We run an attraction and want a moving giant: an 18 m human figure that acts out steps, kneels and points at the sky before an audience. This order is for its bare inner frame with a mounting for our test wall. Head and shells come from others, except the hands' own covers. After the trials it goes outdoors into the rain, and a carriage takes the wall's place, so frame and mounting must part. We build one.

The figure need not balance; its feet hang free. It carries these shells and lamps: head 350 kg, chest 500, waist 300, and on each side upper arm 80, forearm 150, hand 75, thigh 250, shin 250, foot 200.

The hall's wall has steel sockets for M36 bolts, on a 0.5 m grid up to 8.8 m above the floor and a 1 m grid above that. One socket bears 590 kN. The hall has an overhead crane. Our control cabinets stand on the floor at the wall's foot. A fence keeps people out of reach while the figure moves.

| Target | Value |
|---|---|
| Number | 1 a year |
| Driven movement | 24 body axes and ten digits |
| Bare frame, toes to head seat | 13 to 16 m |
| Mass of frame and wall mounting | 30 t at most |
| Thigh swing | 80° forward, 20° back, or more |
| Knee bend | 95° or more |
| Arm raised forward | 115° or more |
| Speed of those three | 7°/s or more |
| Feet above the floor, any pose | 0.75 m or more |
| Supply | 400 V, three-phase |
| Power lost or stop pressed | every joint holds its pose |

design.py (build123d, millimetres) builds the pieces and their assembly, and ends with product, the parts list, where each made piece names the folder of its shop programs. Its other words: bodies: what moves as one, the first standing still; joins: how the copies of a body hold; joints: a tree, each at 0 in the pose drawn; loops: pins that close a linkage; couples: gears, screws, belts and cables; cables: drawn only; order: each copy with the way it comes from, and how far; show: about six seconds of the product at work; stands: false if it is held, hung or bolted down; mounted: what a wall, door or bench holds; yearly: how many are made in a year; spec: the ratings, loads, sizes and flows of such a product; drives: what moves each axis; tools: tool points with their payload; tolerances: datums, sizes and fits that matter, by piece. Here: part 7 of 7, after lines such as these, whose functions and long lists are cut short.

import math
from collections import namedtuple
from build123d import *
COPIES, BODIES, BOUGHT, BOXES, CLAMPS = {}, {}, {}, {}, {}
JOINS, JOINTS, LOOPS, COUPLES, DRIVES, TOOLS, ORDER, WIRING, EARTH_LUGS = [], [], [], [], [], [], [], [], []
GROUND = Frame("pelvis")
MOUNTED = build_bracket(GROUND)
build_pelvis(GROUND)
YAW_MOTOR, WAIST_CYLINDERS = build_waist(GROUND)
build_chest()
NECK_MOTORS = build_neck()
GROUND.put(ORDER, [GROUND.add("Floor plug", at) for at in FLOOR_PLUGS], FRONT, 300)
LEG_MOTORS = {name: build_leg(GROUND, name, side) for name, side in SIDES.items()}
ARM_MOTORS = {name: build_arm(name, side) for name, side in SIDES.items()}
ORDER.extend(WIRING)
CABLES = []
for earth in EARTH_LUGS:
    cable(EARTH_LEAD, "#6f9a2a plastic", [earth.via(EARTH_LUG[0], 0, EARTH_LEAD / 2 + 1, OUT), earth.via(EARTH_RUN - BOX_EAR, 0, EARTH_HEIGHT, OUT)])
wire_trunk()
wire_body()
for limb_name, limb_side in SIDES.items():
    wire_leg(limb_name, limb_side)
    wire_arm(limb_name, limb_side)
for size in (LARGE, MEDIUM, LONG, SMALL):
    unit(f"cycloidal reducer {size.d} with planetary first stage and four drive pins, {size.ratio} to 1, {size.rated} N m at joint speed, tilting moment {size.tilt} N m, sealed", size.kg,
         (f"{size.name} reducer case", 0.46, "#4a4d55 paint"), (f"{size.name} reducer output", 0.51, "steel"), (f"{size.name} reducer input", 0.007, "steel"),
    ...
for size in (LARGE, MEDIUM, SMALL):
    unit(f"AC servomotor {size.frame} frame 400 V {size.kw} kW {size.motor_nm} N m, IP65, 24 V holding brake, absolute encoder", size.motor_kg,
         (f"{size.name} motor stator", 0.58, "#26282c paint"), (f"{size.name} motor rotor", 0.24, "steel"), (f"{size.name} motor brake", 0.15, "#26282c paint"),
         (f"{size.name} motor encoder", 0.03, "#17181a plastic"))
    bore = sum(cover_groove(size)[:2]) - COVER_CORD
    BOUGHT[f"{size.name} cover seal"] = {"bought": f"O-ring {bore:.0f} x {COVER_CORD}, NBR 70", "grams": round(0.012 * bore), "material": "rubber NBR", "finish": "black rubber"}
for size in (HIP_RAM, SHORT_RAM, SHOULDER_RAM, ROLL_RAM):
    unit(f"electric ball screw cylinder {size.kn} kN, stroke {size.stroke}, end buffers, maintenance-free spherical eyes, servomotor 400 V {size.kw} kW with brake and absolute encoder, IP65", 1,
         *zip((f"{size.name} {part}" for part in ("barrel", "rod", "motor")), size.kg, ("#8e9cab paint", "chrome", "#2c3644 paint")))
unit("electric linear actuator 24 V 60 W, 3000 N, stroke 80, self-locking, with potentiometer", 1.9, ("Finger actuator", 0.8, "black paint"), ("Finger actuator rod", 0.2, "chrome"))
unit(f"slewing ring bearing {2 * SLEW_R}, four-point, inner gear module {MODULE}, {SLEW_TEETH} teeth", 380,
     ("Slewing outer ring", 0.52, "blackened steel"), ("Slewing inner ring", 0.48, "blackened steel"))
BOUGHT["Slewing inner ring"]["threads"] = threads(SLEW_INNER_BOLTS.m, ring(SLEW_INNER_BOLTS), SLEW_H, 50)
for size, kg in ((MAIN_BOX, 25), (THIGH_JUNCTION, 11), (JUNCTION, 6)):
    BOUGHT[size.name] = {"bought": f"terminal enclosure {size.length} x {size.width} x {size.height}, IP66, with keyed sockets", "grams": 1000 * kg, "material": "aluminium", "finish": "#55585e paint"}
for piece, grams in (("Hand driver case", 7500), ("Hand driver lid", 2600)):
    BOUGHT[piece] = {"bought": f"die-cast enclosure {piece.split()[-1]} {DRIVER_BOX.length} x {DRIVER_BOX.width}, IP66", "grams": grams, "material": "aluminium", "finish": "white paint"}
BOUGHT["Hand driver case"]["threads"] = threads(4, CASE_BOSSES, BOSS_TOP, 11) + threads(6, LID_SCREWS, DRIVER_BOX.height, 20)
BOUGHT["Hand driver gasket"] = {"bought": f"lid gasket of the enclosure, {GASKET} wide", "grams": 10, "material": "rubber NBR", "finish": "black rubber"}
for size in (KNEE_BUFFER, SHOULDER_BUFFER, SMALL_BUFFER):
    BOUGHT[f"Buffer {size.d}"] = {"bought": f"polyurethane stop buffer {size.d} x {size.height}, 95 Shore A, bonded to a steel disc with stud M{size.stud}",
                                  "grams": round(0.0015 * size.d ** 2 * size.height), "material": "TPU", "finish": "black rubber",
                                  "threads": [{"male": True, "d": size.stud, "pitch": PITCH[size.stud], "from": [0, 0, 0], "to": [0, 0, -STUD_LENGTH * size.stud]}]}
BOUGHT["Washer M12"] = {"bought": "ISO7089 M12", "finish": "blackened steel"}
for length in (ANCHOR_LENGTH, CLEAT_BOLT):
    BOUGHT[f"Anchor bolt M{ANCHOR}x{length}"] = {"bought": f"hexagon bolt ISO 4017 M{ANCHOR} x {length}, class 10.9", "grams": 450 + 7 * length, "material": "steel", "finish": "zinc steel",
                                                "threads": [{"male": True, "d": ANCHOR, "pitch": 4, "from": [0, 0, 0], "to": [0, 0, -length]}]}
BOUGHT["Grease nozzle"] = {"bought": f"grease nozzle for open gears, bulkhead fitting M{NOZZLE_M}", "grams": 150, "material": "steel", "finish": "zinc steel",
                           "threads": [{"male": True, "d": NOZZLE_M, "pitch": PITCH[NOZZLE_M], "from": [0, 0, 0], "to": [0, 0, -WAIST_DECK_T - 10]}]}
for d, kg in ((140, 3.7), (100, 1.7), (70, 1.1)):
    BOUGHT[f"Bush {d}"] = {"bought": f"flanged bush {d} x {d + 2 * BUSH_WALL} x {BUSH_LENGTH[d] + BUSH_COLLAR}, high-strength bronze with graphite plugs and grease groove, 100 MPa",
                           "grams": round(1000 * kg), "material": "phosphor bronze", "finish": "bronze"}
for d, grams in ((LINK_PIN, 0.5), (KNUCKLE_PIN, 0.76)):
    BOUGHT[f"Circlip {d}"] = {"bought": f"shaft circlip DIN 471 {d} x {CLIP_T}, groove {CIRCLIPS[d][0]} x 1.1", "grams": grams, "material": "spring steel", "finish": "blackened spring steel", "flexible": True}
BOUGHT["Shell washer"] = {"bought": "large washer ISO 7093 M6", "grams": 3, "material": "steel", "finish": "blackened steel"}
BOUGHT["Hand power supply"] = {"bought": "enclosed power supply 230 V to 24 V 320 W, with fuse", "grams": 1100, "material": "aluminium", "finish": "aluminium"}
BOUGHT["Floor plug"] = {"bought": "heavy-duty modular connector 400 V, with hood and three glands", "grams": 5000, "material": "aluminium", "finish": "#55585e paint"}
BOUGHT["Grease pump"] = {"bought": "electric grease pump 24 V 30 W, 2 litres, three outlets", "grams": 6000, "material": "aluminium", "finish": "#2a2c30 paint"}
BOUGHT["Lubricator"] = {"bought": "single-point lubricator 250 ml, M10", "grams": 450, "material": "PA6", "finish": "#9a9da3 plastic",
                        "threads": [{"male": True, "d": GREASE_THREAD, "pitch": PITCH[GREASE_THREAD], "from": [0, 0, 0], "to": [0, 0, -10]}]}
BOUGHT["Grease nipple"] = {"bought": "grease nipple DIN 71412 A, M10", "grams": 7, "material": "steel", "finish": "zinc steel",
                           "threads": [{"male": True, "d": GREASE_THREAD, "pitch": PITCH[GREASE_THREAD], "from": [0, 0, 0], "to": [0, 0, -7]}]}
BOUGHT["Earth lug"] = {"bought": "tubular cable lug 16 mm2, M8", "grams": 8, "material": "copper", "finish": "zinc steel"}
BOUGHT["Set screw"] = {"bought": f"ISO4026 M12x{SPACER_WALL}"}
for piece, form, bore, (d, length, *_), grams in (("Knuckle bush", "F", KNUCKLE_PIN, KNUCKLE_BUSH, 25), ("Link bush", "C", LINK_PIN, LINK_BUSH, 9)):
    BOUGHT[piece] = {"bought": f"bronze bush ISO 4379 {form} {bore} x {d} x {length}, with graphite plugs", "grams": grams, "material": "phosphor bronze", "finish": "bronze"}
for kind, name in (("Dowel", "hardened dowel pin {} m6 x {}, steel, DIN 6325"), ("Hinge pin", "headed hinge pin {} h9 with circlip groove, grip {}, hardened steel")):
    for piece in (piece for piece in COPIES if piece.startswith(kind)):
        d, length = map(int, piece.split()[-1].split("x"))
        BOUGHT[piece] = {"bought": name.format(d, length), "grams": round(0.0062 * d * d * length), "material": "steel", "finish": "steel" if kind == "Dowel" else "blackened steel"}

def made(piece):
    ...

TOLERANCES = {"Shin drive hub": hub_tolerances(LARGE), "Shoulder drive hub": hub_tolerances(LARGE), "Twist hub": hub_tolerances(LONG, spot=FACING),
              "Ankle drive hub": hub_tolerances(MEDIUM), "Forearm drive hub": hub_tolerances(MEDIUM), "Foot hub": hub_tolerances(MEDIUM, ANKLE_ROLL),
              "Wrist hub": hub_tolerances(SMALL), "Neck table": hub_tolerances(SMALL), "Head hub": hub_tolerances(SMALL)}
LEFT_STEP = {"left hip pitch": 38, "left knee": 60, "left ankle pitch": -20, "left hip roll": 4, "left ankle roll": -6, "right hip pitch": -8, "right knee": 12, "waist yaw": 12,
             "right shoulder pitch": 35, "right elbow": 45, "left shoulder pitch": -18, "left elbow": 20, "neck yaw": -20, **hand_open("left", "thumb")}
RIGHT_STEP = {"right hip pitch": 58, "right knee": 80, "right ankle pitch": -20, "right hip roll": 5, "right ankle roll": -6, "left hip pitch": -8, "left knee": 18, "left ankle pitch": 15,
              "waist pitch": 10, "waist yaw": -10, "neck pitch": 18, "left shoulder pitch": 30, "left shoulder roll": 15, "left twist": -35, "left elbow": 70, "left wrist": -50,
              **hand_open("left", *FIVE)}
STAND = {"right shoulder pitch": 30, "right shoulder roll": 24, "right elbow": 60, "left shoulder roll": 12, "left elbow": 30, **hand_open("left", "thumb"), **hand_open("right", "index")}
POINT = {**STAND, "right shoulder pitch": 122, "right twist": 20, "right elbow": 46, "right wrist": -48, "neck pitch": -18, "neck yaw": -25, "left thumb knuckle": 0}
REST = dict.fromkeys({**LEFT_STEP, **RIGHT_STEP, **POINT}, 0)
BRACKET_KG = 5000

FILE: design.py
product = {
    "name": "Inner frame of an 18 m moving statue",
    "yearly": 1,
    "pieces": {piece: BOUGHT.get(piece) or made(piece) for piece in COPIES},
    "bodies": BODIES,
    "joins": JOINS,
    "joints": JOINTS,
    "loops": LOOPS[::-1],
    "couples": COUPLES,
    "drives": DRIVES,
    "tools": TOOLS,
    #   400 V 3-phase, behind a 250 A breaker and a type B residual-current relay: a driver with its own breaker for each of the 27 motors.
    #     Hip cylinders 4 x 15 kW (30 A, 60 A peak, 4 x 10 mm2); knees and shoulder pitch 4 x 11 kW (22 A, 33 A peak, 4 x 6 mm2);
    #     waist, hip roll and shoulder cylinders 6 x 7 kW (14 A, 21 A peak, 4 x 4 mm2); medium joints 9 x 5 kW (10 A, 15 A peak, 4 x 2.5 mm2); neck and wrists 4 x 1 kW (3 A, 6 A peak, 4 x 1 mm2).
    #     The leads are rated 90 C: alone in a conduit 10, 6, 4 and 2.5 mm2 bear 60, 44, 35 and 26 A. The heavy ones lie with at most five other circuits
    #     (factor 0.57: 34 and 25 A), the others nine to a conduit (0.5: 17 and 13 A).
    #   24 V, 40 A: 27 holding brakes, each on its driver's fused brake output and two cores of its power lead, and the grease pump (2 A fuse).
    #   5 V from each driver: its motor's absolute encoder, on the screened signal lead beside the power lead.
    #   230 V, behind a 6 A breaker with 30 mA trip, 2 x 1.6 A: the fused supply in each hand's driver case, which gives 24 V 13 A to the finger driver board;
    #     the board drives five actuators (2.5 A each), reads their potentiometers, and takes its orders over the RS-485 lead beside the mains lead.
    # Earth: a core in every power lead goes to its motor's or supply's case, and one of 16 mm2 runs from box to box; a lead and lug tie each box to its link, on bared metal.
    # Way: floor plug, trunk (on cleats up the wall, in clamps along the bracket), main junction box on the boom (hip roll, waist pitch, waist yaw, pump);
    #   from there to the thigh box (hip cylinders, knee), on to the shin box (both ankle motors); and through the slewing ring to the chest box
    #   (neck, shoulder pitch, shoulder roll), the arm box (twist, elbow, wrist) and the driver case.
    #   Each loop is longer than its joints' whole range needs: the shoulder's has 1350 between clamps that come 1300 apart, the twist's 1040 for 1005.
    # Stop: the hall's stop buttons open the cabinets' safety relay, which takes torque off all drivers, cuts the 230 V and lets the spring brakes close.
    # Nobody stands within reach while it moves: the gate of the fence round it is in the stop circuit.
    "cables": CABLES,
    "order": ORDER,
    "show": [{"move": {**REST, **pose}, "seconds": seconds} for pose, seconds in ((LEFT_STEP, 1.3), (RIGHT_STEP, 1.6), (STAND, 1.4), (POINT, 1.7))],
    "stands": False,
    "mounted": MOUNTED,
    "tolerances": TOLERANCES,
    "spec": {"grams": 1000 * (25000 + BRACKET_KG), "volts": 400},
}
